We have a customer who rents out humanoid robots for trade fairs and warehouse trials. They need a hollow-shaft joint actuator for wrists, necks and light elbows: motor, angle sensing and drive electronics in one unit. The robots get knocked over and handed to beginners. The customer's own workshop must be able to strip a joint and renew the worn parts. Count on 1,000 a year.

It has to hold 2.2 kg at 250 mm continuously at 20 rpm, give 19 N m for starts and stops, survive 35 N m in a fall and reach 180 degrees a second. Allow 20 N m of tilting on the output, and no play you can feel at the hand. Keep it within 80 mm diameter, 65 mm length and 550 g. A 7 mm cable bundle runs through the middle and mustn't rub on anything fast. The joint must know its angle at power-up without moving. After a stop, or with a dead battery, a loaded limb may sink at up to 30 degrees a second, but not drop. It works indoors at 0 to 40 °C under the limb's covers, and no grease may get out.

These interfaces are fixed. Next link: twelve M2.5 screws and two 3 mm pins on a 49 mm circle. Limb: twelve M2 on a 66 mm circle around the output, or two opposite flats 66.5 mm apart, each with two rows of three M4, rows 14 mm apart, pitch 10.6. Rear bracket: two M4 and four 4 mm pins on a 59 mm circle. Supply is a 24 to 48 V battery (54.6 V charged). CAN and two 24 V stop lines come in and go on to the next joint. We have the usual robotics shop and suppliers: sheet metal, casting, moulding, printing, machining, coating, board assembly, and catalogue houses for drive parts.

---

Stations are in mm behind the front face of the housing's flange; minus is toward the output.

**What the joint must carry**

1. **Torque.** 2.2 kg × 9.81 × 0.25 m = 5.4 N m, continuous. Starts and stops take 19 N m, and a fall 35 N m. The motor drives the first two. The third only has to pass through the structure.

**Getting 5.4 N m out of a 50 mm motor**

2. **A strain wave gear of 101:1.** A frameless motor of 50 mm gives about 0.1 N m continuously, so direct drive is out by a factor of 50. In a planetary gear, a sun around a hollow shaft is about 15 mm and the ring at most 55, so a stage gives 1 + 55/15 = 4.7. A ratio near 100 takes three stages, some 24 mm long, with play in each. The strain wave unit is 12.4 mm long over teeth and brim and has practically no play. The planetary would bring the 57 mm joint to about 69.
   - The flexspline has 200 teeth and stands still. The circular spline has 202 and is the output: 202/2 = 101.
   - The hat shape leaves the middle open.

3. **Motor.** Twelve slots, 14 poles, rated 0.1 N m and 0.3 N m peak.
   - Continuous: 5.4/101/0.67 efficiency = 0.08 N m.
   - Peak: 19/101/0.7 = 0.27 N m.
   - Speed: 180 degrees a second is 30 rpm, or 3,030 at the rotor.

4. **Crossed rollers on the output.** Two ball bearings 7 mm wide would take 20/0.007 = 2.9 kN each and use up the spare length. One row of 36 rollers on a 43 mm circle fits in a ring 6.2 mm long. Half the rollers face each way, so the heaviest carries about 20/(9 × 0.0215 × 0.707) = 146 N.

**Keeping cables away from a 3,000 rpm shaft**

5. **A tube that turns with the output.** If the cables lay in the motor shaft, it would saw at them. A 7075 tube with an 8 mm bore runs inside the shaft's 11.2 mm bore. It is 10.6 mm across at most, which leaves 0.3 mm all round. Its rear end runs in a 6800 bearing in the cover.

**Holding the gear in an aluminium housing**

6. **Lock ring and dowels.** A steel M61 × 0.5 ring clamps the gear on a shoulder with about 12 kN. At a friction of 0.15 that holds 12,000 × 0.15 × 0.0286 = 51 N m cold. Aluminium grows more than steel, so the grip falls when warm. Three 2 mm dowels therefore stand out into slots in the shoulder. Alone they take 35/(3 × 0.0281) = 415 N each, or 132 MPa in shear.

7. **Output screws.** The link's twelve M2.5 screws pass through the output plate into the gear. At 1 kN each and a friction of 0.15, they hold 12 × 1,000 × 0.15 × 0.0245 = 44 N m. The plate has four more screws of its own.

**Centring a rigid cam**

8. **One steel shaft from cam to rear bearing.** The cam is bolted rigidly to the shaft, so fits must centre it.
   - The back plate is 0.01 mm tight in the flexspline's brim, and the shaft's pilot 0.01 tight in the cam.
   - Gear and intermediate plate have 0.02 mm of play in the housing.
   - A 6802 bearing takes the cam's thrust, up to 50 N. A 6703 behind is preloaded by a wave washer.
   - The encoder disc is the shaft's nut and clamps bearings, spacer and rotor hub in one stack. This saves the length of a separate nut.

**Knowing the angle, and stopping**

9. **Two magnet rings, one on each side of the board.** One on the rotor alone would need a homing move. A rotor pole pair spans 360/7/101 = 0.51 degree of output. The output's ring should read to about 0.1 degree, which tells the pairs apart.

10. **No brake.** I leave it out to keep the joint short and light. At a stop the drive shorts the winding, so the limb sinks slowly. That needs supply.

11. **Drive on one round board.** It carries two bus sockets and one power socket in windows of the housing's rim. At the 80 W peak it draws 80/24 = 3.3 A. The motor's leads pass notches in plate and board to their own plug. They stand still, so nothing inside twists.

**Heat**

12. **Ribs and pads.** About 12 W is lost at the rated load. The envelope is roughly 0.0155 m², which sheds 0.0155 × 10 × 40 K = 6 W. Twelve ribs add surface, and the rest must leave through the limb's mountings.

**Making**

At 1,000 a year the metal pieces are machined from bar and tube. Castings would need draft and still need every fit machined.

- **Housing, 6061-T6:** all bores in one chucking, so that gear, stator and rear plate share an axis. Pads and ribs are milled, with rib roots of 1.5 mm radius for a ball cutter. Anodised.
- **Lock ring and motor shaft, 42CrMo4:** turned, milled or drilled, nickel plated. Both have thin sections under load.
- **Output plate, tube, back plate, bearing lock, spacer, hub and encoder disc, 7075-T6:** turned, with the mating seats of each in one chucking where possible.
- **Intermediate plate, encoder sleeve and rear cover, 6061-T6:** turned and milled.
- **Board, FR4:** six layers, assembled by reflow.
- **Bought:** gear unit, motor kit, ball bearings, magnet rings, seals, wave washer, connectors, pins and screws.

**Assembly**

1. Press the cover's pin into the housing and bond the stator in from the rear.
2. Fit front bearing and lock in the back plate, press the shaft through, then add spacer and hub with its bonded rotor.
3. Join this to the greased gear with dowels, O-ring, twelve M2 at the brim and four M2 at the cam. Press in the tube's seal.
4. Slide the reducer in from the front on a guide rod, which keeps the magnets off the stator. Tighten the lock ring.
5. Add intermediate plate, wave washer, rear bearing and encoder disc. Measure from the front how far the cam is off the gear's axis.
6. Press dowels and tube into the output plate and fit it from the front.
7. Screw on the board and plug in the motor.
8. Fix the output's encoder sleeve through the power socket's window. Set the tube's bearing in the cover with a weak retaining compound, close the cover, calibrate and run in.

**Service:** with cover and encoder sleeve off, the output plate draws out with its tube. With board, encoder disc and lock ring off too, the reducer draws out with its rotor. No bond is broken for either. A worn tube bearing is pressed out of the cover, and the new one set in fresh weak compound. Calibrate afterwards.

**Check against the brief**

The changes asked for below, to relay, winding, stop circuit, lock ring, dowels and tube, aren't in the model that follows. They hold up its release.

- 2.2 kg at 250 mm, 20 rpm: met on torque for the load alone (0.08 of 0.10 N m), but the link's own weight comes on top. The motor has 0.1 × 101 × 0.67 − 5.4 = 1.4 N m left for it; the customer must name the weight. Heat isn't shown: the limb must carry off 12 − 6 = 6 W, to be worked out with the customer and tested at 40 °C. A start at 0 °C, with stiff grease, is to be tested too.
- 19 N m: met by the motor (0.27 of 0.30 N m); the clamp may go slack when warm. At 80 °C the aluminium has grown 0.000012 × 60 × 6 = 0.004 mm more than the steel, and 12 kN strains housing and gear ring by only some 0.002. The grip must be worked out, and the lock ring made springier if it fails.
- 35 N m: the link screws hold (44 N m). The dowels see 132 MPa if all three share, but one alone 396, too much for soft ISO 2338 pins. They must be hardened ones, ISO 8734, and the slots checked for it; the gear to be tested.
- 180 degrees a second: met from about 32 V. Missed at 24 V, where about 180 × 24/32 = 135 remains. The motor needs at most 24/32 = 0.75 of the turns, in thicker wire, and a speed test at 24 V. At peak torque its current then rises from 2.8 A to at least 2.8/0.75 = 3.7 A, over the 3 A of the plug's contacts, so drive, leads and plug have to be checked for it.
- 20 N m tilting: the bearing is estimated at 25; to be tested.
- No play felt: to be tested. It hangs on the clamp, as the dowels have 0.06 mm in their slots.
- Diameter 70 of 80 mm, length 57 of 65 mm: met.
- Mass: the pieces as drawn add up to about 486 g, under 550; to be weighed.
- 7 mm bundle: met, 8 mm clear throughout.
- Angle at power-up: to be tested, since the magnets' fields are only calculated.
- Sinking after a stop: estimated under 20 degrees a second; to be tested. With a dead battery: missed, nothing holds the limb. The board needs a relay that shorts the winding when its coil loses supply, so that the limb sinks as after a stop. Its room, its contacts' current, its hold in a knock and its magnetic field at the encoder chips have to be worked out and tested.
- Stop lines: the stop circuit claims no safety level. It must be assessed to ISO 13849-1 for the level that the robot's risk assessment sets, which may add parts to the board.
- Grease: lip seals, O-rings and a sealed bearing close the gear; to be tested. One lip runs at 1.6 m/s on the plain 7075 tube and would wear it, so the track needs hard anodising and polishing.
- Fixed interfaces: met. The flange's M2 screws hold 12 × 900 × 0.15 × 0.033 = 53 N m, over the 35 of a fall. The charged battery's 54.6 V is under the suppressor's 58.
- Workshop repair: met for the gear, the shaft's bearings (the front one needs a press), the board and the tube's bearing. That one sits in a weak retaining compound, so that the workshop can press it out; with a strong one, the cover would have to be renewed too. Missed for the stator and the rotor ring, which are bonded in place and are renewed with housing and hub. Would the customer take housing and hub as spares?
- 1,000 a year: met by the chosen processes; not costed.

**Weak spots**

- The rear has open connector windows and no gasket, so it relies on the limb's covers.
- The flexspline's diaphragm is estimated at 480 MPa against a fatigue limit near 600; a life test must confirm it before release.
- With all play taken up, some joints may have the cam more than 0.02 mm off. There the intermediate plate is shifted within its play, or changed for a smaller one if that play is too little.

design.py (build123d, millimetres) builds the pieces and their assembly, and ends with product, the parts list, where each made piece names the folder of its shop programs. Its other words: bodies: what moves as one, the first standing still; joins: how the copies of a body hold; joints: a tree, each at 0 in the pose drawn; flexible: thin and springy; couples: gears, screws, belts and cables; cables: drawn only; order: each copy with the way it comes from, and how far; show: about six seconds of the product at work; stands: false if it is held, hung or bolted down; mounted: what a wall, door or bench holds; part_of: the larger machine; yearly: how many are made in a year; spec: the ratings, loads, sizes and flows of such a product; drives: what moves each axis; tools: tool points with their payload; unit: two parts of one bought reducer or screw; tolerances: datums, sizes and fits that matter, by piece. Part 1 of 2:

FILE: design.py
"""Hollow-shaft strain wave joint actuator, size 14, for a humanoid robot.

Each piece is built about the joint's axis. Z runs from the face of the housing's flange toward
the rear cover, X through the wide pads and Y through the narrow ones.
"""
import math

from build123d import *


# Metric coarse threads: pitch, tap drill, clearance hole (ISO 273 fine, M4 medium)
M1_6, M2, M2_5, M4 = 1.6, 2, 2.5, 4
PITCH = {M1_6: 0.35, M2: 0.4, M2_5: 0.45, M4: 0.7}
FINE_PITCH = 0.5  # of the lock ring, the bearing lock and the shaft's end
TAP_DRILL = {M1_6: 1.25, M2: 1.6, M2_5: 2.05, M4: 3.3}
CLEAR = {M2: 2.2, M2_5: 2.7, M4: 4.5}
CAP_HEAD = {M2: (3.8, 1.5), M2_5: (4.5, 2)}  # ISO 4762: head, key
TAP_RUN_OUT = 1.2  # drilled hole under a blind thread
EDGE = -0.2  # in an outline, a negative corner is a chamfer and a positive one a radius
LEAD_IN = -0.3
ROOT = 0.2
PRESS = 0.05  # a pressed shaft is this much over its hole
TIGHT = 0.01  # interference of the front bearing's two seats, and of the two pilots that centre the cam
SLIP = 0.03  # play of a pilot, and of a seat for retaining compound
# Play of gear and intermediate plate in the housing, and of the rear bearing in the plate. These fits centre the cam, so they have close tolerances
PILOT_PLAY, BEARING_PLAY, COAXIAL = 0.02, 0.01, 0.015
BOND = 0.05  # play of a seat for epoxy

# Housing
FLANGE_D, FLANGE_L, FLANGE_EDGE = 70, 8, 0.4
FLANGE_PCD, FLANGE_HOLES, FLANGE_THREAD = 66, 12, 5
BAND_D, BAND_END = 66, 14.5
BODY_D, HOUSING_L = 55, 42
MOUTH_D, MOUTH_L = 61, 3.2  # the lock ring's thread
RELIEF_D, RELIEF_END = 61.2, 4.2
GEAR_SEAT_D, GEAR_SEAT_END = 60, 9
STEP_D, STEP_END, STEP_R = 54.5, 14.5, 2
NECK_D = 49
MOTOR_D, STACK_Z, STACK_L = 50, 19.5, 6.6
STACK_END = STACK_Z + STACK_L
GLUE_GROOVE_D, GLUE_GROOVE_W, GLUE_GROOVES = 50.4, 1.5, (STACK_Z, 24)
PAD_ACROSS, PAD_W, PAD_FLARE, PAD_R = 66.5, 23.2, 10, 1.5
SPINE_W, SPINE_FLARE, SPINE_R = 12.4, 16, 2  # the two narrow pads
RIB_T, RIB_ANGLES = 1.5, (35, 50, 65)
RIB_FALL, RIB_END, RIB_END_D = 21, 35.5, 58  # the tops sweep down between these stations
FLUTE_R, PAD_ROOT_R = 1.5, 2.5
PAD_ROWS, PAD_SCREWS, PAD_THREAD = 14, (15.8, 26.4, 37), 6
PAD_FRONT_DEPTH = 8.6  # the first holes are drilled on into the corner of the step
PAD_DOWEL_Z, PAD_DOWEL_D, PAD_DOWEL_L = 21.1, 2.5, 5
# The limb bolts to the wide pads. A bracket on the rear face takes two M4, and pins in four sockets that end short of the pads' threads
REAR_BOLTS, REAR_SOCKETS = [(-3, 29.3), (3, -29.3)], [(x, y) for x in (28.5, -28.5) for y in (7.8, -7.8)]
REAR_THREAD, REAR_SOCKET_D, REAR_SOCKET_L = 10, 4, 2
COVER_SCREWS = [(x, y) for x in (24.8, -24.8) for y in (10.8, -10.8)] + [(3.8, 30), (-3.8, -30)]
COVER_THREAD = 4.6
COVER_PIN, COVER_PIN_D, COVER_PIN_L = (30.8, -4), 1.5, 5  # holds a cover that is turned round clear of the sockets
COVER_PIN_WALL, COVER_PIN_SLIT, COVER_PIN_CLEAR = 0.3, 0.2, 1.7  # a spring pin, ISO 8752, and its hole in the cover
COVER_PIN_DEPTH = 3.2  # of its drilled hole in the housing
WINDOWS = [(127, 14.6), (53, 14.6), (240, 13)]  # angle and width of the sockets' windows
REAM_STOCK, REAM_RUN_OUT = 0.1, 0.5  # the drilled hole under a reamed one: so much narrower and deeper
LUG_PCD, LUG_POCKET_W, LUG_THREAD = 57, 5.5, 4.6  # pockets for the intermediate plate's lugs
# Three dowels fix the flexspline's brim on the outer ring, and stand out into slots in the housing's shoulder.
# Friction bears the peak torque; the dowels alone would bear the momentary one, at 130 MPa in shear.
KEY_PCD, KEY_D, KEY_L, KEY_OUT, KEY_ANGLES = 56.2, 2, 6, 2, (45, 135, 225)
KEY_SLOT_W, KEY_SLOT_L, KEY_SLOT_RUN = 2.06, 2.3, 0.3  # the slots run on past the dowels, which touch only their flanks

# Lock ring: tightened to 90 N m, it clamps the gear on the shoulder with 12 kN
LOCK_RING_BORE, LOCK_RING_L = 55.2, 3
SPANNER_SLOTS, SPANNER_W, SPANNER_D, SPANNER_DEPTH, SPANNER_R = 4, 3.5, 58.8, 2, 0.8

# Output plate and tube
OUTPUT_D, OUTPUT_Z, OUTPUT_T = 54.5, -8.5, 5
OUTPUT_END = OUTPUT_Z + OUTPUT_T
OUTPUT_PCD, OUTPUT_HOLES, OUTPUT_HOLE_D = 49, 12, 2.9
OUTPUT_SCREWS, OUTPUT_SCREW_ANGLE, NOTCH_W, NOTCH_DEPTH = 4, 45, 5.8, 3
LINK_DOWEL_D, LINK_DOWEL_ANGLE, DOWEL_MOUTH_D = 3, 15, 3.6  # two holes that are free for the next link's pins, right through the plate
# The plate's own dowels are pressed into its blind holes and slide into the circular spline. They clock it; the friction of the sixteen screws bears the torque.
DOWEL_D, DOWEL_L, DOWEL_HOLE_L, DOWEL_PCD, DOWEL_ANGLE = 2, 6, 3.2, 48, 105
DOWEL_PLAY = 0.1  # in the circular spline, so that the pilot alone centres the plate
FACE_RECESS_D, FACE_RECESS = 36, 0.2
PILOT_D, PILOT_L = 38, 0.8
GREASE_D, GREASE_BORE, GREASE_DEPTH, GREASE_R = 35, 14, 3, 1  # pocket in front of the wave generator
TUBE_D, TUBE_BORE, TUBE_Z, TUBE_END = 10, 8, -7, 47.5
TUBE_SHANK_D, TUBE_WAIST_D, TUBE_TRACK_END, TUBE_STEP = 10.6, 10.5, 1, 27.2
TUBE_FLAT, TUBE_FLAT_W = 4.8, 2  # for the encoder sleeve's set screw, which the thin wall bears at 0.03 N m
TUBE_SEAL_D, TUBE_SEAL_W = 14, 3  # sealing ring G 10x14x3, between the cam and the tube

# Strain wave gear, hat type: the flexspline stands still and the circular spline is the output
FLEX_TEETH, RING_TEETH = 200, 202
RATIO = RING_TEETH / (RING_TEETH - FLEX_TEETH)
NOSE_D, NOSE_Z, RING_END = 55, 1.3, 7.5  # the outer ring's nose, inside the lock ring
SPLINE_FLANGE_END, SPLINE_END, SPLINE_THREAD = 1, 7.2, 4
# The rollers are graded for a light preload, so they have no play; they bear a tilting moment of 25 N m
ROLLERS, ROLLER_D, ROLLER_L, ROLLER_PCD, ROLLER_Z = 36, 3, 2.8, 43, 5
SPACER_D, SPACER_T = 2.6, 0.5
RACE_GAP, RACE_PLAY = 0.6, 0.03
SEAL_D, SEAL_W, SEAL_GRIP = 47, 1.5, 0.5  # the free lip is this much under its track
MESH_D, TEETH_Z, TEETH_END = 35.8, -2.4, 2.7  # the teeth are left plain
FLEX_BORE, FLEX_WALL, DIAPHRAGM_Z, BRIM_BORE, BRIM_END = 34.8, 0.15, 7.7, 42, 10
DIAPHRAGM_D, BRIM_LIP_Z = 46.6, 8.6  # the diaphragm flexes out to the screws, in front of the lip that centres the back plate
WAVE = 0.7  # the cam's long axis less its short one
CAM_D, CAM_Z, WAVE_BALLS, WAVE_BALL_D = 25.8, -2.3, 21, 3
CAM_PCD, CAM_SCREWS, CAM_HOLES, CAM_HOLE_D, CAM_SINK_D, CAM_SINK = 19.5, 4, 12, 3, 4.2, 2.3
GEAR_PCD, GEAR_SCREWS, GEAR_SCREW_ANGLE, GEAR_THREAD = 50, 12, 0, 4.6
CORD, GLAND_W, GLAND_DEPTH, FRONT_O_RING, REAR_O_RING = 1, 1.5, 0.75, 41, 43.5

# Ball bearings (ISO 15): bore, outside, width, ball, number of balls
FRONT_BEARING = (15, 24, 5, 2.4, 15)  # 6802
REAR_BEARING = (17, 23, 4, 1.6, 20)  # 6703
TUBE_BEARING = (10, 19, 5, 2.2, 14)  # 6800
FRONT_BEARING_Z, REAR_BEARING_Z, TUBE_BEARING_Z = 9.5, 27.9, 42.5  # the last is sunk 1 in its boss, for the encoder sleeve
FRONT_BEARING_END = FRONT_BEARING_Z + FRONT_BEARING[2]
REAR_BEARING_END = REAR_BEARING_Z + REAR_BEARING[2]

# Back plate of the gear. The front bearing is clamped on both rings, against the wave generator's thrust of up to 50 N either way
BACK_D, BACK_END, BACK_SPIGOT_Z = 54, 11.5, 8.3
BACK_BOSS_D, BACK_BOSS_END, BACK_LIP_D = 28, 15.5, 22
BACK_NOSE_D, BACK_NOSE_Z, BACK_POCKET_D, BACK_POCKET_END, BACK_POCKET_R = 29, 6.5, 39, 10.2, 0.5
BACK_RELIEF_D, BACK_RELIEF_Z, BACK_RELIEF_END = 25.2, 8.7, 9.7
BACK_SEAT_D = FRONT_BEARING[1] - TIGHT
BEARING_LOCK_D, BEARING_LOCK_Z, BEARING_LOCK_SLOT, BEARING_LOCK_SLOT_L = 25, 6, 2, 0.8

# Motor shaft and rotor hub. The shaft runs right through the hub, and the encoder disc is its nut:
# tightened to 3 N m, it clamps rear bearing, hub, spacer and front bearing against the collar
SHAFT_D, SHAFT_BORE, SHAFT_Z = 13.5, 11.2, 0.8
SHAFT_FLANGE_D, SHAFT_FLANGE_END, COLLAR_D, JOURNAL_END, SHAFT_SPACER_D = 23.5, 5.2, 16.6, 19, 17.6
SHAFT_SEAT_END, SHAFT_THREAD_D, SHAFT_THREAD_Z, SHAFT_END = 27.6, 13.5, 28.5, 33.2  # the thread is 6g, so the hub's bore passes over its crests
HUB_D, HUB_COLLAR_D, HUB_COLLAR_L = 26.5, 27.7, 0.8
HUB_SHOULDER_D, HUB_SOCKET_D, HUB_END = 18.2, 15.2, 31.6  # it ends short of the narrowest bearing, so that the nut clamps the ring
HUB_PRESS = 0.03  # holds 5 N m at 100 C

# Frameless motor
SLOTS, POLES, STATOR_ANGLE = 12, 14, 3
STATOR_BORE, AIR_GAP, YOKE_BORE, TOOTH_W, SHOE_D, SLOT_MOUTH = 33.2, 0.4, 45.4, 4, 35, 1.2
COIL_IN, COIL_OUT, COIL_W, COIL_RISE, COIL_R, LINER = 17.9, 22, 8.8, 3, 2, 0.3
FORMER_D, FORMER_BORE, FORMER_RISE, FORMER_GAP = 48.4, 33.6, 3.5, 1.4
ROTOR_YOKE_D, MAGNET_GAP = 30, 0.8  # the yoke alone carries the magnets' flux, since the hub is aluminium

# Intermediate plate
PLATE_Z, PLATE_END, PLATE_D = 30.8, 32.8, MOTOR_D - PILOT_PLAY
BOSS_D, BOSS_Z, BOSS_BORE, BOSS_R = 31, 26.6, 20, 1.5
BOSS_GROOVE_D, BOSS_GROOVE_Z, BOSS_GROOVE_W = 29, 28.4, 0.8
LUG_W, LUG_TIP, LUG_R, LUG_ROOT_R = 5, 30.8, 2.2, 1.6  # the roots are round
LUG_MOUTH_D = 3.2  # the holes are chamfered from the rear and only deburred in front
POSTS, POST_PCD, POST_W, POST_BORE, POST_D = 4, 44.5, 5, 39, 49.6
WASHER_Z, WASHER_D, WASHER_BORE, WASHER_T, WASHER_WAVES, WASHER_PRELOAD = 27.3, 22.8, 20, 0.3, 4, 0.4  # 34 N
LEAD_ANGLE, LEAD_NOTCH_W, LEAD_NOTCH_FLOOR, LEAD_RISE = -72, 7.6, 21.8, 23.1  # way of the motor's leads

# Motor encoder, in front of the board. Its chip lies over the ring's outer edge, where the field in the board's plane turns evenly:
# 28 mT radial and 27 tangential, against the 20 that it needs. The output's ring adds 3 mT there, or 5 electrical degrees.
MOTOR_RING_D, MOTOR_RING_BORE, MOTOR_RING_END = 37, 32, 33.5
MOTOR_CHIP_R, MOTOR_CHIP_ANGLE = 18.6, -45
DISC_D, DISC_Z, DISC_SPIGOT_Z, DISC_END = 33, 32.2, 29, 33  # disc and ring turn 1 clear of the board's tallest parts
DISC_HOLE_PCD, DISC_HOLE_D = 26, 2.2  # two holes for a pin spanner

# Output encoder, behind the board. Two chips beside the ring see 55 mT radial and 23 tangential, and 0.3 mT of the motor's ring.
# At their spacing its ripples cancel to 0.1 degree, which tells the rotor's pole pair (0.51 degree of output) at power-up.
OUTPUT_RING_D, OUTPUT_RING_BORE, OUTPUT_RING_Z, OUTPUT_RING_END = 16, 11, 38.7, 39.9
OUTPUT_CHIP_R, OUTPUT_CHIP_ANGLE, OUTPUT_CHIP_SPACING = 9, 138, 157.5
SLEEVE_D, SLEEVE_END, SET_SCREW_L = 17.5, 42.3, 4
SET_SCREW_Z = (OUTPUT_RING_END + SLEEVE_END) / 2

# Board and sockets
BOARD_D, BOARD_BORE, BOARD_Z, BOARD_T = 49, 11, 35.8, 1.6
BOARD_END = BOARD_Z + BOARD_T
TAB_D, TAB_PLAY, BOARD_R = 54, 0.6, 0.6
SERVICE_ANGLE, SERVICE_NOTCH_W, SERVICE_NOTCH_FLOOR = 160, 8, 22
BUS_SOCKET = (10.75, 4.05, 4.25)  # JST GH, 6 ways: width, depth, height
POWER_SOCKET = (9.75, 6.1, 2)  # Molex Pico-Lock 1.5, 4 ways
MOTOR_SOCKET = (11.25, 6.1, 2)  # Molex Pico-Lock 1.5, 5 ways
BUS_PITCH, LOCK_PITCH, SOCKET_SIDE, SOCKET_WALL = 1.25, 1.5, 1, 0.3
BUS_MOUTH, POWER_MOUTH = 25.6, 25.8  # from the axis
DRIVE_ANGLE, MOTOR_MOUTH = -22, (15.2, -2.6)  # the motor's socket faces along the rim, with 11 mm of free run for plug and leads
PLUG_OUT, PLUG_TRAVEL, PLUG_GRIP, LEAD_D, SENSE_LEAD_D, LEAD_BEND = 1.5, 4.4, 0.03, 1, 0.7, 3.5

# Rear cover
COVER_END, COVER_SPIGOT_Z, DISH_D, DISH_R = 44, 40.4, 48, 2
COVER_SPIGOT_D = MOTOR_D - 0.08  # within that play, the cover centres on its bearing
COVER_BOSS_D, COVER_BOSS_Z, COVER_MOUTH_D = 21.5, 41.5, 5.1
DOME_D, DOME_END, COVER_HUB_D, COVER_HUB_END, COVER_LIP_D = 49, 45.3, 23, 48.5, 16.6
FLAT_HEAD_D, FLAT_HEAD_L, FLAT_SINK_D = 3.8, 1.2, 4  # ISO 14581 M2
FLAT_SINK_Z = COVER_END - FLAT_HEAD_L + (FLAT_SINK_D - M2) / 2  # the cone begins in a short bore, so that the heads end flush under a bracket


def polar(radius, angle):
    return radius * math.cos(math.radians(angle)), radius * math.sin(math.radians(angle))


def bolt_circle(pcd, count, start=0):
    return [polar(pcd / 2, start + 360 * k / count) for k in range(count)]


FLANGE_POINTS = bolt_circle(FLANGE_PCD, FLANGE_HOLES)
LINK_POINTS = bolt_circle(OUTPUT_PCD, OUTPUT_HOLES)
OUTPUT_POINTS = bolt_circle(OUTPUT_PCD, OUTPUT_SCREWS, OUTPUT_SCREW_ANGLE)
DOWEL_POINTS = bolt_circle(DOWEL_PCD, 2, DOWEL_ANGLE)
LINK_DOWEL_POINTS = bolt_circle(OUTPUT_PCD, 2, LINK_DOWEL_ANGLE)
DISC_POINTS = bolt_circle(DISC_HOLE_PCD, 2)
GEAR_POINTS = bolt_circle(GEAR_PCD, GEAR_SCREWS, GEAR_SCREW_ANGLE)
CAM_POINTS = bolt_circle(CAM_PCD, CAM_SCREWS)
LUG_POINTS = bolt_circle(LUG_PCD, 2)
KEY_POINTS = [polar(KEY_PCD / 2, angle) for angle in KEY_ANGLES]
POST_POINTS = bolt_circle(POST_PCD, POSTS)


# ---------------------------------------------------------------- sketches that several pieces use
def half_section(*outline):
    """The half section of a round piece, from corners (diameter, z) or (diameter, z, corner)."""
    with BuildSketch(Plane.XZ) as sketch:
        with BuildLine():
            Polyline([(p[0] / 2, p[1]) for p in outline], close=True)
        make_face()
        for d, z, corner in (p for p in outline if len(p) == 3):
            vertex = sketch.vertices().sort_by_distance((d / 2, z, 0))[0]
            if corner > 0:
                fillet(vertex, corner)
            else:
                chamfer(vertex, -corner)
    return sketch.sketch


def annulus(outside, bore, z=0):
    with BuildSketch(Plane.XY.offset(z)) as sketch:
        Circle(outside / 2)
        Circle(bore / 2, mode=Mode.SUBTRACT)
    return sketch.sketch


def circles(points, d, z=0, plane=Plane.XY):
    with BuildSketch(plane.offset(z)) as sketch:
        with Locations(*points):
            Circle(d / 2)
    return sketch.sketch


def radial_bar(angle, start, width, z=0):
    """A strip that runs from the radius start outward, past every piece's rim."""
    with BuildSketch(Plane.XY.offset(z)) as sketch:
        with PolarLocations(start, 1, angle):
            Rectangle(FLANGE_D / 2, width, align=(Align.MIN, Align.CENTER))
    return sketch.sketch


def tapped_holes(points, size, depth, plane):
    """Blind threads that run from the plane against its normal."""
    with BuildPart() as holes:
        extrude(circles(points, size, plane=plane), -depth)
        extrude(circles(points, TAP_DRILL[size], plane=plane), -depth - TAP_RUN_OUT)
    return holes.part


def reamed_holes(points, d, depth, plane):
    """Blind dowel holes that run from the plane against its normal."""
    with BuildPart() as holes:
        extrude(circles(points, d, plane=plane), -depth)
        extrude(circles(points, round(d - REAM_STOCK, 1), plane=plane), -depth - REAM_RUN_OUT)
    return holes.part


def pad_outline(core_d, z=0):
    """A round core with the two wide pads."""
    top = PAD_ACROSS / 2
    foot = PAD_W / 2 + top * math.tan(math.radians(PAD_FLARE))
    with BuildSketch(Plane.XY.offset(z)) as sketch:
        Polygon((top, -PAD_W / 2), (top, PAD_W / 2), (0, foot), (-top, PAD_W / 2), (-top, -PAD_W / 2), (0, -foot), align=None)
        fillet([v for v in sketch.vertices() if abs(v.X) > 1], PAD_R)
        Circle(core_d / 2)
    return sketch.sketch


def body_outline(z=0, root=PAD_ROOT_R):
    """The outline that housing and cover share: the round body, two wide pads and two narrow ones."""
    top = BAND_D / 2
    foot = SPINE_W / 2 + top * math.tan(math.radians(SPINE_FLARE))
    apex = foot / math.tan(math.radians(SPINE_FLARE))
    with BuildSketch(Plane.XY.offset(z)) as sketch:
        Polygon((foot, 0), (0, apex), (-foot, 0), (0, -apex), align=None)
        Circle(top, mode=Mode.INTERSECT)
        fillet([v for v in sketch.vertices() if abs(v.Y) > 1], SPINE_R)
        add(pad_outline(BODY_D))
        if root:
            fillet([v for v in sketch.vertices() if abs(math.hypot(v.X, v.Y) - BODY_D / 2) < 0.01], root)
    return sketch.sketch


def ribbed_outline():
    """The housing's section through the twelve ribs, before their roots are rounded."""
    with BuildSketch() as sketch:
        for angle in RIB_ANGLES:
            Rectangle(FLANGE_D, RIB_T, rotation=angle)
            Rectangle(FLANGE_D, RIB_T, rotation=-angle)
        Circle(BAND_D / 2, mode=Mode.INTERSECT)
        add(body_outline())
    return sketch.sketch


def rib_crest():
    """The line of the ribs' tops, as (radius, z): two equal arcs that sweep down."""
    high, low = Vector(BAND_D / 2, RIB_FALL), Vector(RIB_END_D / 2, RIB_END)
    with BuildLine() as crest:
        first = TangentArc(high, (high + low) / 2, tangent=(0, 1))
        TangentArc(first @ 1, low, tangent=first % 1)
    return crest.wire()


def flutes():
    """The sixteen hollows between ribs and pads: all that a ball of the root radius sweeps."""
    with BuildSketch() as body:
        add(body_outline(root=0))
        offset(amount=FLUTE_R)
    with BuildSketch() as room:
        Circle(BAND_D / 2 + FLUTE_R - 0.1)
        add(body.sketch, mode=Mode.SUBTRACT)
        for angle in RIB_ANGLES:
            for side in (1, -1):
                Rectangle(2 * FLANGE_D, RIB_T + 2 * FLUTE_R, rotation=side * angle, mode=Mode.SUBTRACT)
    with BuildSketch(Plane.XY.offset(BAND_END + FLUTE_R)) as centres:
        add(room.sketch)
        Circle(BAND_D / 2 - 1, mode=Mode.SUBTRACT)
        for face in room.sketch.faces():
            angle = math.degrees(math.atan2(abs(face.center().Y), abs(face.center().X)))
            if RIB_ANGLES[0] < angle < RIB_ANGLES[-1]:
                add(face)
            else:  # beside a pad the root is rounder
                add(Face(face.outer_wire().offset_2d(FLUTE_R - PAD_ROOT_R).offset_2d(PAD_ROOT_R - FLUTE_R)))
    return [offset(Solid.extrude(face, (0, 0, HOUSING_L)), FLUTE_R).solid() for face in centres.sketch.faces()]


def pad_planes():
    """The faces of the two wide pads: x along the axis, the normal outward."""
    return [Plane((side * PAD_ACROSS / 2, 0, 0), (0, 0, 1), (side, 0, 0)) for side in (1, -1)]


PAD_POINTS = [(z, side * PAD_ROWS / 2) for side in (1, -1) for z in PAD_SCREWS[::side]]
PAD_FRONT_POINTS = [p for p in PAD_POINTS if p[0] == PAD_SCREWS[0]]
PAD_DOWEL_POINTS = [(PAD_DOWEL_Z, side * PAD_ROWS / 2) for side in (1, -1)]

# ---------------------------------------------------------------- made pieces
HOUSING_BORES = [
    (MOUTH_D, 0), (MOUTH_D, MOUTH_L), (RELIEF_D, MOUTH_L), (RELIEF_D, RELIEF_END), (GEAR_SEAT_D, RELIEF_END, LEAD_IN), (GEAR_SEAT_D, GEAR_SEAT_END, ROOT),
    (STEP_D, GEAR_SEAT_END, EDGE), (STEP_D, STEP_END, STEP_R), (NECK_D, STEP_END, EDGE), (NECK_D, STACK_Z), (MOTOR_D, STACK_Z),
    (MOTOR_D, HOUSING_L + LEAD_IN), (MOTOR_D - 2 * LEAD_IN, HOUSING_L)]


def lug_pockets(z=0):
    """The stator's bore with the two pockets that open into it."""
    with BuildSketch(Plane.XY.offset(z)) as sketch:
        Circle(MOTOR_D / 2)
        SlotCenterToCenter(LUG_PCD, LUG_POCKET_W)
        fillet(sketch.vertices().sort_by_distance((0, 0, 0))[:4], LUG_ROOT_R)
    return sketch.sketch


def make_housing():
    hollows = flutes()
    with BuildPart() as housing:
        with BuildSketch(Plane.XZ):  # flange, band, the ribs' tops and the body
            with BuildLine():
                Polyline((BAND_D / 2, RIB_FALL), (BAND_D / 2, FLANGE_L), (FLANGE_D / 2, FLANGE_L), (FLANGE_D / 2, 0), (0, 0),
                         (0, HOUSING_L), (BODY_D / 2, HOUSING_L), (BODY_D / 2, RIB_END), (RIB_END_D / 2, RIB_END))
                add(rib_crest())
            make_face()
        revolve(axis=Axis.Z)
        chamfer(housing.edges().filter_by(GeomType.CIRCLE).sort_by(Axis.Z)[0], FLANGE_EDGE)
        extrude(body_outline(FLANGE_L), HOUSING_L - FLANGE_L, dir=(0, 0, 1))
        add(hollows, mode=Mode.SUBTRACT)
        revolve(half_section((0, 0), *HOUSING_BORES, (0, HOUSING_L)), Axis.Z, mode=Mode.SUBTRACT)
        for z in GLUE_GROOVES:
            extrude(circles([(0, 0)], GLUE_GROOVE_D, z), GLUE_GROOVE_W, mode=Mode.SUBTRACT)
        for angle, width in WINDOWS:
            extrude(radial_bar(angle, 1, width, RIB_END), HOUSING_L, mode=Mode.SUBTRACT)
        extrude(lug_pockets(PLATE_Z), HOUSING_L, dir=(0, 0, 1), mode=Mode.SUBTRACT)
        with BuildSketch(Plane.XY.offset(GEAR_SEAT_END)):  # the key pins' slots, open to the bore
            with Locations(*[Rot(0, 0, angle) * Pos(KEY_PCD / 2 - KEY_D / 2 + KEY_SLOT_RUN, 0) for angle in KEY_ANGLES]):
                SlotCenterToCenter(KEY_D, KEY_SLOT_W)
        extrude(amount=KEY_SLOT_L, mode=Mode.SUBTRACT)
        add(tapped_holes(FLANGE_POINTS, M2, FLANGE_THREAD, Plane.YX), mode=Mode.SUBTRACT)
        add(tapped_holes(LUG_POINTS, M2_5, LUG_THREAD, Plane.XY.offset(PLATE_Z)), mode=Mode.SUBTRACT)
        add(tapped_holes(COVER_SCREWS, M2, COVER_THREAD, Plane.XY.offset(HOUSING_L)), mode=Mode.SUBTRACT)
        add(tapped_holes(REAR_BOLTS, M4, REAR_THREAD, Plane.XY.offset(HOUSING_L)), mode=Mode.SUBTRACT)
        extrude(circles(REAR_SOCKETS, REAR_SOCKET_D, HOUSING_L), -REAR_SOCKET_L, mode=Mode.SUBTRACT)
        extrude(circles([COVER_PIN], COVER_PIN_D, HOUSING_L), -COVER_PIN_DEPTH, mode=Mode.SUBTRACT)
        for plane in pad_planes():
            add(tapped_holes(PAD_POINTS, M4, PAD_THREAD, plane), mode=Mode.SUBTRACT)
            extrude(circles(PAD_FRONT_POINTS, TAP_DRILL[M4], plane=plane), -PAD_FRONT_DEPTH, mode=Mode.SUBTRACT)
            extrude(circles(PAD_DOWEL_POINTS, PAD_DOWEL_D, plane=plane), -PAD_DOWEL_L, mode=Mode.SUBTRACT)
    return housing.part


LOCK_RING_TURNED = [(LOCK_RING_BORE, 0, EDGE), (MOUTH_D, 0, LEAD_IN), (MOUTH_D, LOCK_RING_L, LEAD_IN), (LOCK_RING_BORE, LOCK_RING_L, LEAD_IN)]


def make_lock_ring():
    with BuildPart() as ring:
        revolve(half_section(*LOCK_RING_TURNED), Axis.Z)
        with BuildSketch():
            with PolarLocations(SPANNER_D / 2, SPANNER_SLOTS):
                RectangleRounded(SPANNER_W, SPANNER_W, SPANNER_R, align=(Align.MAX, Align.CENTER))
        extrude(amount=SPANNER_DEPTH, mode=Mode.SUBTRACT)
    return ring.part


OUTPUT_TURNED = [
    (TUBE_BORE, OUTPUT_Z + FACE_RECESS, -0.6), (FACE_RECESS_D - 2 * FACE_RECESS, OUTPUT_Z + FACE_RECESS), (FACE_RECESS_D, OUTPUT_Z),
    (OUTPUT_D, OUTPUT_Z, EDGE), (OUTPUT_D, OUTPUT_END, EDGE), (PILOT_D - SLIP, OUTPUT_END, ROOT),
    (PILOT_D - SLIP, OUTPUT_END + PILOT_L, LEAD_IN), (TUBE_D, OUTPUT_END + PILOT_L, LEAD_IN), (TUBE_D, TUBE_Z, ROOT), (TUBE_BORE, TUBE_Z)]


def make_output_plate():
    with BuildPart() as plate:
        revolve(half_section(*OUTPUT_TURNED), Axis.Z)
        with BuildSketch(Plane.XY.offset(OUTPUT_Z)):  # the screws' recesses, open to the rim
            with PolarLocations(OUTPUT_PCD / 2 + NOTCH_W / 2, OUTPUT_SCREWS, OUTPUT_SCREW_ANGLE):
                SlotCenterToCenter(NOTCH_W, NOTCH_W)
        extrude(amount=NOTCH_DEPTH, mode=Mode.SUBTRACT)
        extrude(circles(OUTPUT_POINTS + LINK_POINTS, OUTPUT_HOLE_D, OUTPUT_Z), OUTPUT_T, mode=Mode.SUBTRACT)
        with Locations(*[Location((x, y, OUTPUT_Z), (180, 0, 0)) for x, y in LINK_DOWEL_POINTS]):
            CounterSinkHole((LINK_DOWEL_D + SLIP) / 2, DOWEL_MOUTH_D / 2, counter_sink_angle=90)
        add(reamed_holes(DOWEL_POINTS, DOWEL_D, DOWEL_HOLE_L, Plane.XY.offset(OUTPUT_END)), mode=Mode.SUBTRACT)
        rim = OUTPUT_END + PILOT_L
        revolve(half_section((GREASE_BORE, rim), (GREASE_BORE, rim - GREASE_DEPTH, GREASE_R), (GREASE_D, rim - GREASE_DEPTH, GREASE_R), (GREASE_D, rim)),
                Axis.Z, mode=Mode.SUBTRACT)
    return plate.part


TUBE_TURNED = [
    (TUBE_BORE, TUBE_Z, EDGE), (TUBE_D + PRESS, TUBE_Z, LEAD_IN), (TUBE_D + PRESS, TUBE_TRACK_END), (TUBE_SHANK_D, TUBE_TRACK_END + 1),
    (TUBE_SHANK_D, TUBE_STEP), (TUBE_WAIST_D, TUBE_STEP + 0.3), (TUBE_WAIST_D, OUTPUT_RING_END), (TUBE_D - SLIP, OUTPUT_RING_END),
    (TUBE_D - SLIP, TUBE_END, LEAD_IN), (TUBE_BORE, TUBE_END, 0.4)]


def make_output_tube():
    with BuildPart() as tube:
        revolve(half_section(*TUBE_TURNED), Axis.Z)
        extrude(radial_bar(0, TUBE_FLAT, TUBE_D, SET_SCREW_Z), TUBE_FLAT_W / 2, both=True, mode=Mode.SUBTRACT)
    return tube.part


BACK_TURNED = [
    (BEARING_LOCK_D, BACK_NOSE_Z), (BACK_NOSE_D, BACK_NOSE_Z, EDGE), (BACK_NOSE_D, BACK_SPIGOT_Z), (BRIM_BORE + TIGHT, BACK_SPIGOT_Z, EDGE),
    (BRIM_BORE + TIGHT, BRIM_END, ROOT), (BACK_D, BRIM_END, EDGE), (BACK_D, BACK_END, EDGE), (BACK_BOSS_D, BACK_END, 1),
    (BACK_BOSS_D, BACK_BOSS_END, LEAD_IN), (BACK_LIP_D, BACK_BOSS_END, EDGE), (BACK_LIP_D, FRONT_BEARING_END), (BACK_SEAT_D, FRONT_BEARING_END, ROOT),
    (BACK_SEAT_D, BACK_RELIEF_END, EDGE), (BACK_RELIEF_D, BACK_RELIEF_END), (BACK_RELIEF_D, BACK_RELIEF_Z), (BEARING_LOCK_D, BACK_RELIEF_Z)]


def make_back_plate():
    with BuildPart() as plate:
        revolve(half_section(*BACK_TURNED), Axis.Z)
        revolve(half_section((BACK_NOSE_D, BACK_SPIGOT_Z), (BACK_POCKET_D, BACK_SPIGOT_Z), (BACK_POCKET_D, BACK_POCKET_END, BACK_POCKET_R),
                             (BACK_NOSE_D, BACK_POCKET_END, BACK_POCKET_R)), Axis.Z, mode=Mode.SUBTRACT)
        extrude(circles(GEAR_POINTS, CLEAR[M2], BRIM_END), BACK_END - BRIM_END, mode=Mode.SUBTRACT)
    return plate.part


BEARING_LOCK_TURNED = [
    (BACK_LIP_D, BEARING_LOCK_Z, EDGE), (BEARING_LOCK_D, BEARING_LOCK_Z, LEAD_IN), (BEARING_LOCK_D, FRONT_BEARING_Z, LEAD_IN), (BACK_LIP_D, FRONT_BEARING_Z, EDGE)]


def make_bearing_lock():
    """Screws into the back plate, onto the front bearing's outer ring"""
    with BuildPart() as ring:
        revolve(half_section(*BEARING_LOCK_TURNED), Axis.Z)
        with BuildSketch(Plane.XY.offset(BEARING_LOCK_Z)):
            Rectangle(BACK_NOSE_D, BEARING_LOCK_SLOT)
        extrude(amount=BEARING_LOCK_SLOT_L, mode=Mode.SUBTRACT)
    return ring.part


SHAFT_TURNED = [
    (SHAFT_BORE, SHAFT_Z, LEAD_IN), (TUBE_SEAL_D + TIGHT, SHAFT_Z, EDGE), (TUBE_SEAL_D + TIGHT, TEETH_END, ROOT), (SHAFT_FLANGE_D, TEETH_END, EDGE),
    (SHAFT_FLANGE_D, SHAFT_FLANGE_END, EDGE), (COLLAR_D, SHAFT_FLANGE_END), (COLLAR_D, FRONT_BEARING_Z),
    (FRONT_BEARING[0] + TIGHT, FRONT_BEARING_Z, ROOT), (FRONT_BEARING[0] + TIGHT, JOURNAL_END, LEAD_IN), (SHAFT_D + HUB_PRESS, JOURNAL_END, ROOT),
    (SHAFT_D + HUB_PRESS, SHAFT_SEAT_END + LEAD_IN), (SHAFT_THREAD_D, SHAFT_SEAT_END), (SHAFT_THREAD_D, SHAFT_END, LEAD_IN), (SHAFT_BORE, SHAFT_END, EDGE)]


def make_motor_shaft():
    with BuildPart() as shaft:
        revolve(half_section(*SHAFT_TURNED), Axis.Z)
        extrude(circles(CAM_POINTS, M2, TEETH_END), SHAFT_FLANGE_END - TEETH_END, mode=Mode.SUBTRACT)
    return shaft.part


SPACER_BORE = FRONT_BEARING[0] + TIGHT + SLIP
SPACER_TURNED = [(SPACER_BORE, FRONT_BEARING_END, EDGE), (SHAFT_SPACER_D, FRONT_BEARING_END, -0.1), (SHAFT_SPACER_D, STACK_Z, -0.1), (SPACER_BORE, STACK_Z, EDGE)]


def make_shaft_spacer():
    """Stands between the front bearing's inner ring and the hub, which it squares"""
    with BuildPart() as spacer:
        revolve(half_section(*SPACER_TURNED), Axis.Z)
    return spacer.part


HUB_TURNED = [
    (SHAFT_D, STACK_Z, LEAD_IN), (HUB_D - BOND, STACK_Z, -0.4), (HUB_D - BOND, STACK_END - HUB_COLLAR_L, ROOT),
    (HUB_COLLAR_D, STACK_END - HUB_COLLAR_L), (HUB_COLLAR_D, STACK_END, EDGE), (HUB_SHOULDER_D, STACK_END, 0.4),
    (HUB_SHOULDER_D, REAR_BEARING_Z), (REAR_BEARING[0], REAR_BEARING_Z, ROOT), (REAR_BEARING[0], HUB_END, LEAD_IN),
    (HUB_SOCKET_D, HUB_END, LEAD_IN), (HUB_SOCKET_D, REAR_BEARING_Z, ROOT), (SHAFT_D, REAR_BEARING_Z)]


def make_rotor_hub():
    with BuildPart() as hub:
        revolve(half_section(*HUB_TURNED), Axis.Z)
    return hub.part


PLATE_TURNED = [
    (BOSS_BORE, BOSS_Z, EDGE), (BOSS_D, BOSS_Z, EDGE), (BOSS_D, PLATE_Z, BOSS_R), (2 * LUG_TIP + 1, PLATE_Z), (2 * LUG_TIP + 1, PLATE_END),
    (POST_D, PLATE_END), (POST_D, BOARD_Z, EDGE), (POST_BORE, BOARD_Z, EDGE), (POST_BORE, REAR_BEARING_END, ROOT),
    (REAR_BEARING[1] + BEARING_PLAY, REAR_BEARING_END, LEAD_IN), (REAR_BEARING[1] + BEARING_PLAY, WASHER_Z), (BOSS_BORE, WASHER_Z)]


def plate_outline(z=0):
    """The intermediate plate's rim, with its two lugs and the notch for the leads."""
    with BuildSketch(Plane.XY.offset(z)) as sketch:
        Circle(PLATE_D / 2)
        RectangleRounded(2 * LUG_TIP, LUG_W, LUG_R)
        fillet(sketch.vertices().sort_by_distance((0, 0, 0))[:4], LUG_ROOT_R)
        with PolarLocations(LEAD_NOTCH_FLOOR, 1, LEAD_ANGLE):
            RectangleRounded(LEAD_NOTCH_W, LEAD_NOTCH_W, 1.6, align=(Align.MIN, Align.CENTER), mode=Mode.SUBTRACT)
    return sketch.sketch


def make_intermediate_plate():
    with BuildPart() as plate:
        revolve(half_section(*PLATE_TURNED), Axis.Z)
        extrude(annulus(BOSS_D + 1, BOSS_GROOVE_D, BOSS_GROOVE_Z), BOSS_GROOVE_W, mode=Mode.SUBTRACT)
        with BuildSketch(Plane.XY.offset(PLATE_Z)):
            Circle(FLANGE_D / 2)
            add(plate_outline(), mode=Mode.SUBTRACT)
        extrude(amount=PLATE_END - PLATE_Z, mode=Mode.SUBTRACT)
        with BuildSketch(Plane.XY.offset(PLATE_END)):  # four posts for the board are left of the rear collar
            Circle(FLANGE_D / 2)
            with PolarLocations(POST_PCD / 2, POSTS):
                Rectangle(2 * POST_W, POST_W, mode=Mode.SUBTRACT)
        extrude(amount=BOARD_Z - PLATE_END, mode=Mode.SUBTRACT)
        extrude(circles(POST_POINTS, M2_5, PLATE_Z), BOARD_Z - PLATE_Z, mode=Mode.SUBTRACT)
        with Locations(*[(x, y, PLATE_END) for x, y in LUG_POINTS]):
            CounterSinkHole(CLEAR[M2_5] / 2, LUG_MOUTH_D / 2, counter_sink_angle=90)
    return plate.part


DISC_TURNED = [
    (SHAFT_THREAD_D, DISC_SPIGOT_Z), (HUB_SOCKET_D - SLIP, DISC_SPIGOT_Z, LEAD_IN), (HUB_SOCKET_D - SLIP, REAR_BEARING_END, ROOT),
    (HUB_SHOULDER_D, REAR_BEARING_END), (HUB_SHOULDER_D + 0.6, DISC_Z), (DISC_D - BOND, DISC_Z), (DISC_D - BOND, DISC_END, EDGE), (SHAFT_THREAD_D, DISC_END)]


def make_encoder_disc():
    """The shaft's nut, which carries the motor's encoder ring on its rim"""
    with BuildPart() as disc:
        revolve(half_section(*DISC_TURNED), Axis.Z)
        extrude(circles(DISC_POINTS, DISC_HOLE_D, DISC_Z), DISC_END - DISC_Z, mode=Mode.SUBTRACT)
    return disc.part


SLEEVE_TURNED = [
    (TUBE_D, OUTPUT_RING_END, -0.1), (OUTPUT_RING_D + BOND, OUTPUT_RING_END), (OUTPUT_RING_D + BOND, OUTPUT_RING_Z, EDGE), (SLEEVE_D, OUTPUT_RING_Z, EDGE),
    (SLEEVE_D, SLEEVE_END, EDGE), (TUBE_D, SLEEVE_END, EDGE)]


def make_encoder_sleeve():
    """Cups the output's encoder ring; a set screw holds it on the tube's flat"""
    with BuildPart() as sleeve:
        revolve(half_section(*SLEEVE_TURNED), Axis.Z)
        extrude(circles([(0, SET_SCREW_Z)], M1_6, plane=Plane.YZ), SLEEVE_D, mode=Mode.SUBTRACT)
    return sleeve.part


def board_outline():
    with BuildSketch() as sketch:
        for angle, width in WINDOWS:
            add(radial_bar(angle, 1, width - TAB_PLAY))
        Circle(TAB_D / 2, mode=Mode.INTERSECT)
        Circle(BOARD_D / 2)
        add(radial_bar(SERVICE_ANGLE, SERVICE_NOTCH_FLOOR, SERVICE_NOTCH_W), mode=Mode.SUBTRACT)
        add(radial_bar(LEAD_ANGLE, LEAD_NOTCH_FLOOR, LEAD_NOTCH_W), mode=Mode.SUBTRACT)
        fillet([v for v in sketch.vertices() if abs(v.Y) > 0.01], BOARD_R)
        Circle(BOARD_BORE / 2, mode=Mode.SUBTRACT)
    return sketch.sketch


def make_board():
    with BuildPart() as board:
        extrude(board_outline(), BOARD_T, dir=(0, 0, 1))
        extrude(circles(POST_POINTS, CLEAR[M2_5]), BOARD_T, mode=Mode.SUBTRACT)  # four, evenly spaced like the posts
    return board.part


COVER_TURNED = [
    (TUBE_BEARING[1] + SLIP, COVER_BOSS_Z, LEAD_IN), (COVER_BOSS_D, COVER_BOSS_Z), (COVER_BOSS_D, COVER_END, DISH_R), (DISH_D, COVER_END, DISH_R),
    (DISH_D, COVER_SPIGOT_Z), (COVER_SPIGOT_D, COVER_SPIGOT_Z, LEAD_IN), (COVER_SPIGOT_D, HOUSING_L, ROOT), (FLANGE_D + 0.5, HOUSING_L),
    (FLANGE_D + 0.5, COVER_END), (DOME_D, COVER_END), (DOME_D - 2 * (DOME_END - COVER_END), DOME_END, 1), (COVER_HUB_D, DOME_END, 1),
    (COVER_HUB_D, COVER_HUB_END, LEAD_IN), (COVER_LIP_D, COVER_HUB_END, LEAD_IN), (COVER_LIP_D, TUBE_END), (TUBE_BEARING[1] + SLIP, TUBE_END, ROOT)]


def cover_outline(z=0):
    """The housing's outline, with a flat over each window."""
    with BuildSketch(Plane.XY.offset(z)) as sketch:
        add(body_outline())
        for angle, width in WINDOWS:
            with PolarLocations(math.sqrt(BODY_D ** 2 - width ** 2) / 2, 1, angle):
                Rectangle(2, width + 0.2, align=(Align.MIN, Align.CENTER), mode=Mode.SUBTRACT)
    return sketch.sketch


def make_rear_cover():
    with BuildPart() as cover:
        revolve(half_section(*COVER_TURNED), Axis.Z)
        extrude(cover_outline(COVER_SPIGOT_Z), COVER_HUB_END - COVER_SPIGOT_Z, dir=(0, 0, 1), mode=Mode.INTERSECT)
        for angle, width in WINDOWS:
            extrude(radial_bar(angle, COVER_BOSS_D, width, COVER_SPIGOT_Z), HOUSING_L - COVER_SPIGOT_Z, mode=Mode.SUBTRACT)
        extrude(circles([COVER_PIN], COVER_PIN_CLEAR, HOUSING_L), COVER_END - HOUSING_L, mode=Mode.SUBTRACT)
        with Locations(*[Location((x, y, HOUSING_L), (180, 0, 0)) for x, y in REAR_BOLTS + REAR_SOCKETS]):
            CounterSinkHole(CLEAR[M4] / 2, COVER_MOUTH_D / 2, counter_sink_angle=90)
        with Locations(*[(x, y, FLAT_SINK_Z) for x, y in COVER_SCREWS]):
            CounterSinkHole(CLEAR[M2] / 2, FLAT_SINK_D / 2, counter_sink_angle=90)
    return cover.part


# ---------------------------------------------------------------- bought: the gear unit
ROLLER_VEE = ROLLER_D / 2 * math.sqrt(2)  # from the rollers' centre to the bottom of a track


def vee_track(side):
    """A track of the crossed roller bearing: 1 in the outer ring, -1 in the inner."""
    land, half = ROLLER_PCD + side * RACE_GAP, ROLLER_VEE - RACE_GAP / 2
    return [(land, ROLLER_Z - half), (ROLLER_PCD + side * 2 * ROLLER_VEE, ROLLER_Z), (land, ROLLER_Z + half)]


def make_gear_outer_ring():
    bore, seat = ROLLER_PCD + RACE_GAP, GEAR_SEAT_D - PILOT_PLAY
    with BuildPart() as ring:
        revolve(half_section(
            (NOSE_D, NOSE_Z, EDGE), (SEAL_D, NOSE_Z), (SEAL_D, NOSE_Z + SEAL_W), (bore, NOSE_Z + SEAL_W), *vee_track(1),
            (bore, RING_END), (seat, RING_END, EDGE), (seat, LOCK_RING_L, EDGE), (NOSE_D, LOCK_RING_L)), Axis.Z)
        extrude(circles(KEY_POINTS, KEY_D, GEAR_SEAT_END), KEY_OUT - KEY_L, mode=Mode.SUBTRACT)
        extrude(circles(GEAR_POINTS, M2, RING_END), -GEAR_THREAD, mode=Mode.SUBTRACT)
    return ring.part


def make_circular_spline():
    neck, pilot_floor = ROLLER_PCD - RACE_GAP, OUTPUT_END + PILOT_L + 0.2
    with BuildPart() as spline:
        revolve(half_section(
            (PILOT_D, OUTPUT_END, EDGE), (OUTPUT_D, OUTPUT_END, EDGE), (OUTPUT_D, SPLINE_FLANGE_END), (neck, SPLINE_FLANGE_END), *vee_track(-1),
            (neck, SPLINE_END), (MESH_D + 0.6, SPLINE_END, -0.4), (MESH_D + 0.6, TEETH_END + 0.3), (MESH_D + 0.1, TEETH_END),
            (MESH_D + 0.1, pilot_floor), (PILOT_D, pilot_floor)), Axis.Z)
        extrude(annulus(FRONT_O_RING + 2 * GLAND_W, FRONT_O_RING, OUTPUT_END), GLAND_DEPTH, mode=Mode.SUBTRACT)
        extrude(circles(OUTPUT_POINTS + LINK_POINTS, M2_5, OUTPUT_END), SPLINE_THREAD, mode=Mode.SUBTRACT)
        with Locations(*[Location((x, y, OUTPUT_END), (180, 0, 0)) for x, y in DOWEL_POINTS]):
            CounterSinkHole((DOWEL_D + DOWEL_PLAY) / 2, DOWEL_D / 2 - LEAD_IN, DOWEL_HOLE_L + REAM_RUN_OUT, counter_sink_angle=90)
    return spline.part


def make_roller():
    with BuildPart() as roller:
        Cylinder(ROLLER_D / 2, ROLLER_L)
    return roller.part


def make_roller_spacer():
    with BuildPart() as spacer:
        Cylinder(SPACER_D / 2, SPACER_T, rotation=(90, 0, 0))
    return spacer.part


def make_output_seal():
    lip, end = ROLLER_PCD - RACE_GAP - SEAL_GRIP, NOSE_Z + SEAL_W
    with BuildPart() as seal:
        revolve(half_section((SEAL_D, NOSE_Z), (SEAL_D, end), (SEAL_D - 1.4, end), (SEAL_D - 1.4, NOSE_Z + 0.6), (lip + 1.8, NOSE_Z + 0.6),
                             (lip + 0.6, end - 0.2), (lip, end - 0.2), (lip, end - 0.5), (lip + 1.2, NOSE_Z)), Axis.Z)
    return seal.part

def make_flexspline():
    # drawn round, though the cam bends it oval
    barrel = FLEX_BORE + 2 * FLEX_WALL
    with BuildPart() as hat:
        revolve(half_section(
            (FLEX_BORE, TEETH_Z), (MESH_D, TEETH_Z), (MESH_D, TEETH_END), (barrel, TEETH_END + 0.8), (barrel, DIAPHRAGM_Z, 0.5),
            (DIAPHRAGM_D, DIAPHRAGM_Z, 0.15), (DIAPHRAGM_D, RING_END), (GEAR_SEAT_D - 0.1, RING_END, -0.1), (GEAR_SEAT_D - 0.1, GEAR_SEAT_END, -0.4),
            (BACK_D, GEAR_SEAT_END), (BACK_D, BRIM_END, EDGE), (BRIM_BORE, BRIM_END, EDGE), (BRIM_BORE, BRIM_LIP_Z), (DIAPHRAGM_D, BRIM_LIP_Z, 0.3),
            (DIAPHRAGM_D, DIAPHRAGM_Z + FLEX_WALL, 0.3), (FLEX_BORE, DIAPHRAGM_Z + FLEX_WALL, 0.5 + FLEX_WALL)), Axis.Z)
        extrude(annulus(REAR_O_RING + 2 * GLAND_W, REAR_O_RING, BRIM_END), -GLAND_DEPTH, mode=Mode.SUBTRACT)
        extrude(circles(GEAR_POINTS, CLEAR[M2], RING_END), BRIM_END - RING_END, mode=Mode.SUBTRACT)
        extrude(circles(KEY_POINTS, KEY_D, GEAR_SEAT_END), RING_END - GEAR_SEAT_END, mode=Mode.SUBTRACT)
    return hat.part


def oval(long_axis, z, bore=0):
    """The wave generator's oval, or a ring between two such."""
    with BuildSketch(Plane.XY.offset(z)) as sketch:
        Ellipse(long_axis / 2, (long_axis - WAVE) / 2)
        if bore:
            Ellipse(bore / 2, (bore - WAVE) / 2, mode=Mode.SUBTRACT)
    return sketch.sketch


CAM_L = TEETH_END - CAM_Z
WAVE_OUTER_D = FLEX_BORE - 2 * RACE_PLAY
WAVE_PCD = (CAM_D + WAVE_OUTER_D) / 2


def make_wave_cam():
    with BuildPart() as cam:
        extrude(oval(CAM_D, CAM_Z), CAM_L)
        with Locations((0, 0, TEETH_END)):
            CounterSinkHole(TUBE_SEAL_D / 2, TUBE_SEAL_D / 2 - EDGE, counter_sink_angle=90)
        extrude(circles(CAM_POINTS, CLEAR[M2], CAM_Z), CAM_L, mode=Mode.SUBTRACT)
        extrude(circles(CAM_POINTS, CAM_SINK_D, CAM_Z), CAM_SINK, mode=Mode.SUBTRACT)
        lightening = [p for k, p in enumerate(bolt_circle(CAM_PCD, CAM_HOLES)) if k % (CAM_HOLES // CAM_SCREWS)]
        extrude(circles(lightening, CAM_HOLE_D, CAM_Z), CAM_L, mode=Mode.SUBTRACT)
    return cam.part


def make_wave_inner_race():
    with BuildPart() as race:
        extrude(oval(WAVE_PCD - WAVE_BALL_D - RACE_PLAY, CAM_Z, CAM_D), CAM_L)
    return race.part


def make_wave_outer_race():
    with BuildPart() as race:
        extrude(oval(WAVE_OUTER_D, CAM_Z, WAVE_PCD + WAVE_BALL_D + RACE_PLAY), CAM_L)
    return race.part


def make_wave_balls():
    middle, squash = CAM_Z + CAM_L / 2, (WAVE_PCD - WAVE) / WAVE_PCD
    with BuildPart() as balls:
        extrude(oval(WAVE_PCD + 1, middle, WAVE_PCD - 1), 0.5, both=True)
        with Locations(*[Location((x, y * squash, middle), (0, 0, math.degrees(math.atan2(y, x)))) for x, y in bolt_circle(WAVE_PCD, WAVE_BALLS)]):
            Sphere(WAVE_BALL_D / 2)
    return balls.part


# ---------------------------------------------------------------- bought: the frameless motor
def make_stator_core():
    with BuildPart() as core:
        with BuildSketch(Plane.XY.offset(STACK_Z)):
            Circle(SHOE_D / 2)
            with PolarLocations(SHOE_D / 2, SLOTS, 180 / SLOTS):
                Rectangle(SHOE_D - STATOR_BORE + 1, SLOT_MOUTH, mode=Mode.SUBTRACT)
            with PolarLocations((SHOE_D + YOKE_BORE) / 4, SLOTS):
                Rectangle((YOKE_BORE - SHOE_D) / 2 + 1, TOOTH_W)
            add(annulus(MOTOR_D - BOND, YOKE_BORE))
            Circle(STATOR_BORE / 2, mode=Mode.SUBTRACT)
        extrude(amount=STACK_L, dir=(0, 0, 1))
    return core.part


def segment(outside, bore, count, gap, z):
    """One of count segments of a ring, about +X, with a parallel gap to its neighbours."""
    with BuildSketch(Plane.XY.offset(z)) as sketch:
        with Locations((gap / 2 / math.sin(math.pi / count), 0)):
            Polygon((0, 0), polar(outside, -180 / count), polar(outside, 180 / count), align=None)
        add(annulus(outside, bore), mode=Mode.INTERSECT)
    return sketch.sketch


def tooth_plane(radius):
    return Plane((radius, 0, STACK_Z + STACK_L / 2), (0, 1, 0), (1, 0, 0))


def make_coil_former():
    with BuildPart() as former:
        with BuildSketch(tooth_plane(SHOE_D / 2)):
            Rectangle(TOOTH_W + 2 * LINER, STACK_L + 2 * LINER)
            Rectangle(TOOTH_W, STACK_L, mode=Mode.SUBTRACT)
        extrude(amount=COIL_OUT + 0.5 - SHOE_D / 2)
        for z in (STACK_Z - FORMER_RISE, STACK_END):
            extrude(segment(FORMER_D, 2 * COIL_OUT + 0.9, SLOTS, FORMER_GAP, z), FORMER_RISE, dir=(0, 0, 1))
            extrude(segment(2 * COIL_IN - 0.1, FORMER_BORE, SLOTS, FORMER_GAP / 2, z), FORMER_RISE, dir=(0, 0, 1))
    return former.part


def make_coil():
    with BuildPart() as coil:
        with BuildSketch(tooth_plane(COIL_IN)):
            RectangleRounded(COIL_W, STACK_L + 2 * COIL_RISE, COIL_R)
            Rectangle(TOOTH_W + 2 * LINER, STACK_L + 2 * LINER, mode=Mode.SUBTRACT)
        extrude(amount=COIL_OUT - COIL_IN)
    return coil.part


TERMINAL_Z, TERMINAL_T = STACK_END + FORMER_RISE, 0.6


def make_winding_terminal():
    """The strip on which the coils' ends and the thermistor meet the leads"""
    with BuildPart() as strip:
        extrude(segment(FORMER_D, 2 * COIL_IN + 2, SLOTS, FORMER_GAP, TERMINAL_Z), TERMINAL_T, dir=(0, 0, 1))
    return strip.part


def make_rotor_yoke():
    step = STACK_END - HUB_COLLAR_L
    with BuildPart() as yoke:
        revolve(half_section((HUB_D, STACK_Z, LEAD_IN), (ROTOR_YOKE_D, STACK_Z), (ROTOR_YOKE_D, STACK_END), (HUB_COLLAR_D + 0.3, STACK_END),
                             (HUB_COLLAR_D + 0.3, step), (HUB_D, step, EDGE)), Axis.Z)
    return yoke.part


def make_rotor_magnet():
    with BuildPart() as magnet:
        extrude(segment(STATOR_BORE - 2 * AIR_GAP, ROTOR_YOKE_D, POLES, MAGNET_GAP, STACK_Z), STACK_L, dir=(0, 0, 1))
    return magnet.part


# ---------------------------------------------------------------- bought: standard parts
def make_bearing_ring(bearing, outer):
    bore, outside, width, ball, _ = bearing
    pcd = (bore + outside) / 2
    seat, land = (outside, pcd + 0.6 * ball) if outer else (bore, pcd - 0.6 * ball)
    with BuildPart() as ring:
        revolve(half_section((seat, 0, EDGE), (seat, width, EDGE), (land, width), (land, 0)), Axis.Z)
        with Locations((0, 0, width / 2)):
            Torus(pcd / 2, (ball + RACE_PLAY) / 2, mode=Mode.SUBTRACT)
    return ring.part


def make_bearing_balls(bearing):
    """The balls in their cage."""
    bore, outside, width, ball, count = bearing
    pcd = (bore + outside) / 2
    with BuildPart() as balls:
        extrude(annulus(pcd + 0.35 * ball, pcd - 0.35 * ball, width / 2), ball / 5, both=True)
        with Locations((0, 0, width / 2)), PolarLocations(pcd / 2, count):
            Sphere(ball / 2)
    return balls.part


def make_bearing_seal(bearing):
    bore, outside, _, ball, _ = bearing
    pcd = (bore + outside) / 2
    with BuildPart() as seal:
        extrude(annulus(pcd + 0.6 * ball, pcd - 0.6 * ball + 2 * RACE_PLAY), 0.25, both=True)
    return seal.part


def make_tube_seal():
    """Drawn free, its lip toward the grease at z = 0."""
    lip, outside = TUBE_D - SEAL_GRIP, TUBE_SEAL_D + 0.2
    with BuildPart() as seal:
        revolve(half_section((outside, 0), (outside, TUBE_SEAL_W, LEAD_IN), (lip + 1.4, TUBE_SEAL_W), (lip, 0.8), (lip + 1, 0.2), (lip + 1.8, 0.2),
                             (outside - 2, TUBE_SEAL_W / 2), (outside - 1.6, 0)), Axis.Z)
    return seal.part


def make_wave_washer():
    """Drawn at its free height: its seat presses it flatter by WASHER_PRELOAD."""
    rise = (REAR_BEARING_Z - WASHER_Z + WASHER_PRELOAD - WASHER_T) / 2
    rims = [Edge.make_spline([(*polar(d / 2, a), rise * math.cos(math.radians(WASHER_WAVES * a)) - WASHER_T / 2) for a in range(0, 360, 15)], periodic=True)
            for d in (WASHER_BORE, WASHER_D)]
    with BuildPart() as washer:
        add(Solid.extrude(Face.make_surface_from_curves(*rims), (0, 0, WASHER_T)))
    return washer.part


def make_o_ring(bore):
    with BuildPart() as ring:
        Torus((bore + CORD) / 2, CORD / 2)
    return ring.part


def make_motor_ring():
    """Its recess takes the encoder disc's rim, and its lip stops on the disc's rear face"""
    with BuildPart() as ring:
        revolve(half_section((DISC_D, DISC_Z, EDGE), (MOTOR_RING_D, DISC_Z), (MOTOR_RING_D, MOTOR_RING_END), (MOTOR_RING_BORE, MOTOR_RING_END),
                             (MOTOR_RING_BORE, DISC_END), (DISC_D, DISC_END)), Axis.Z)
    return ring.part
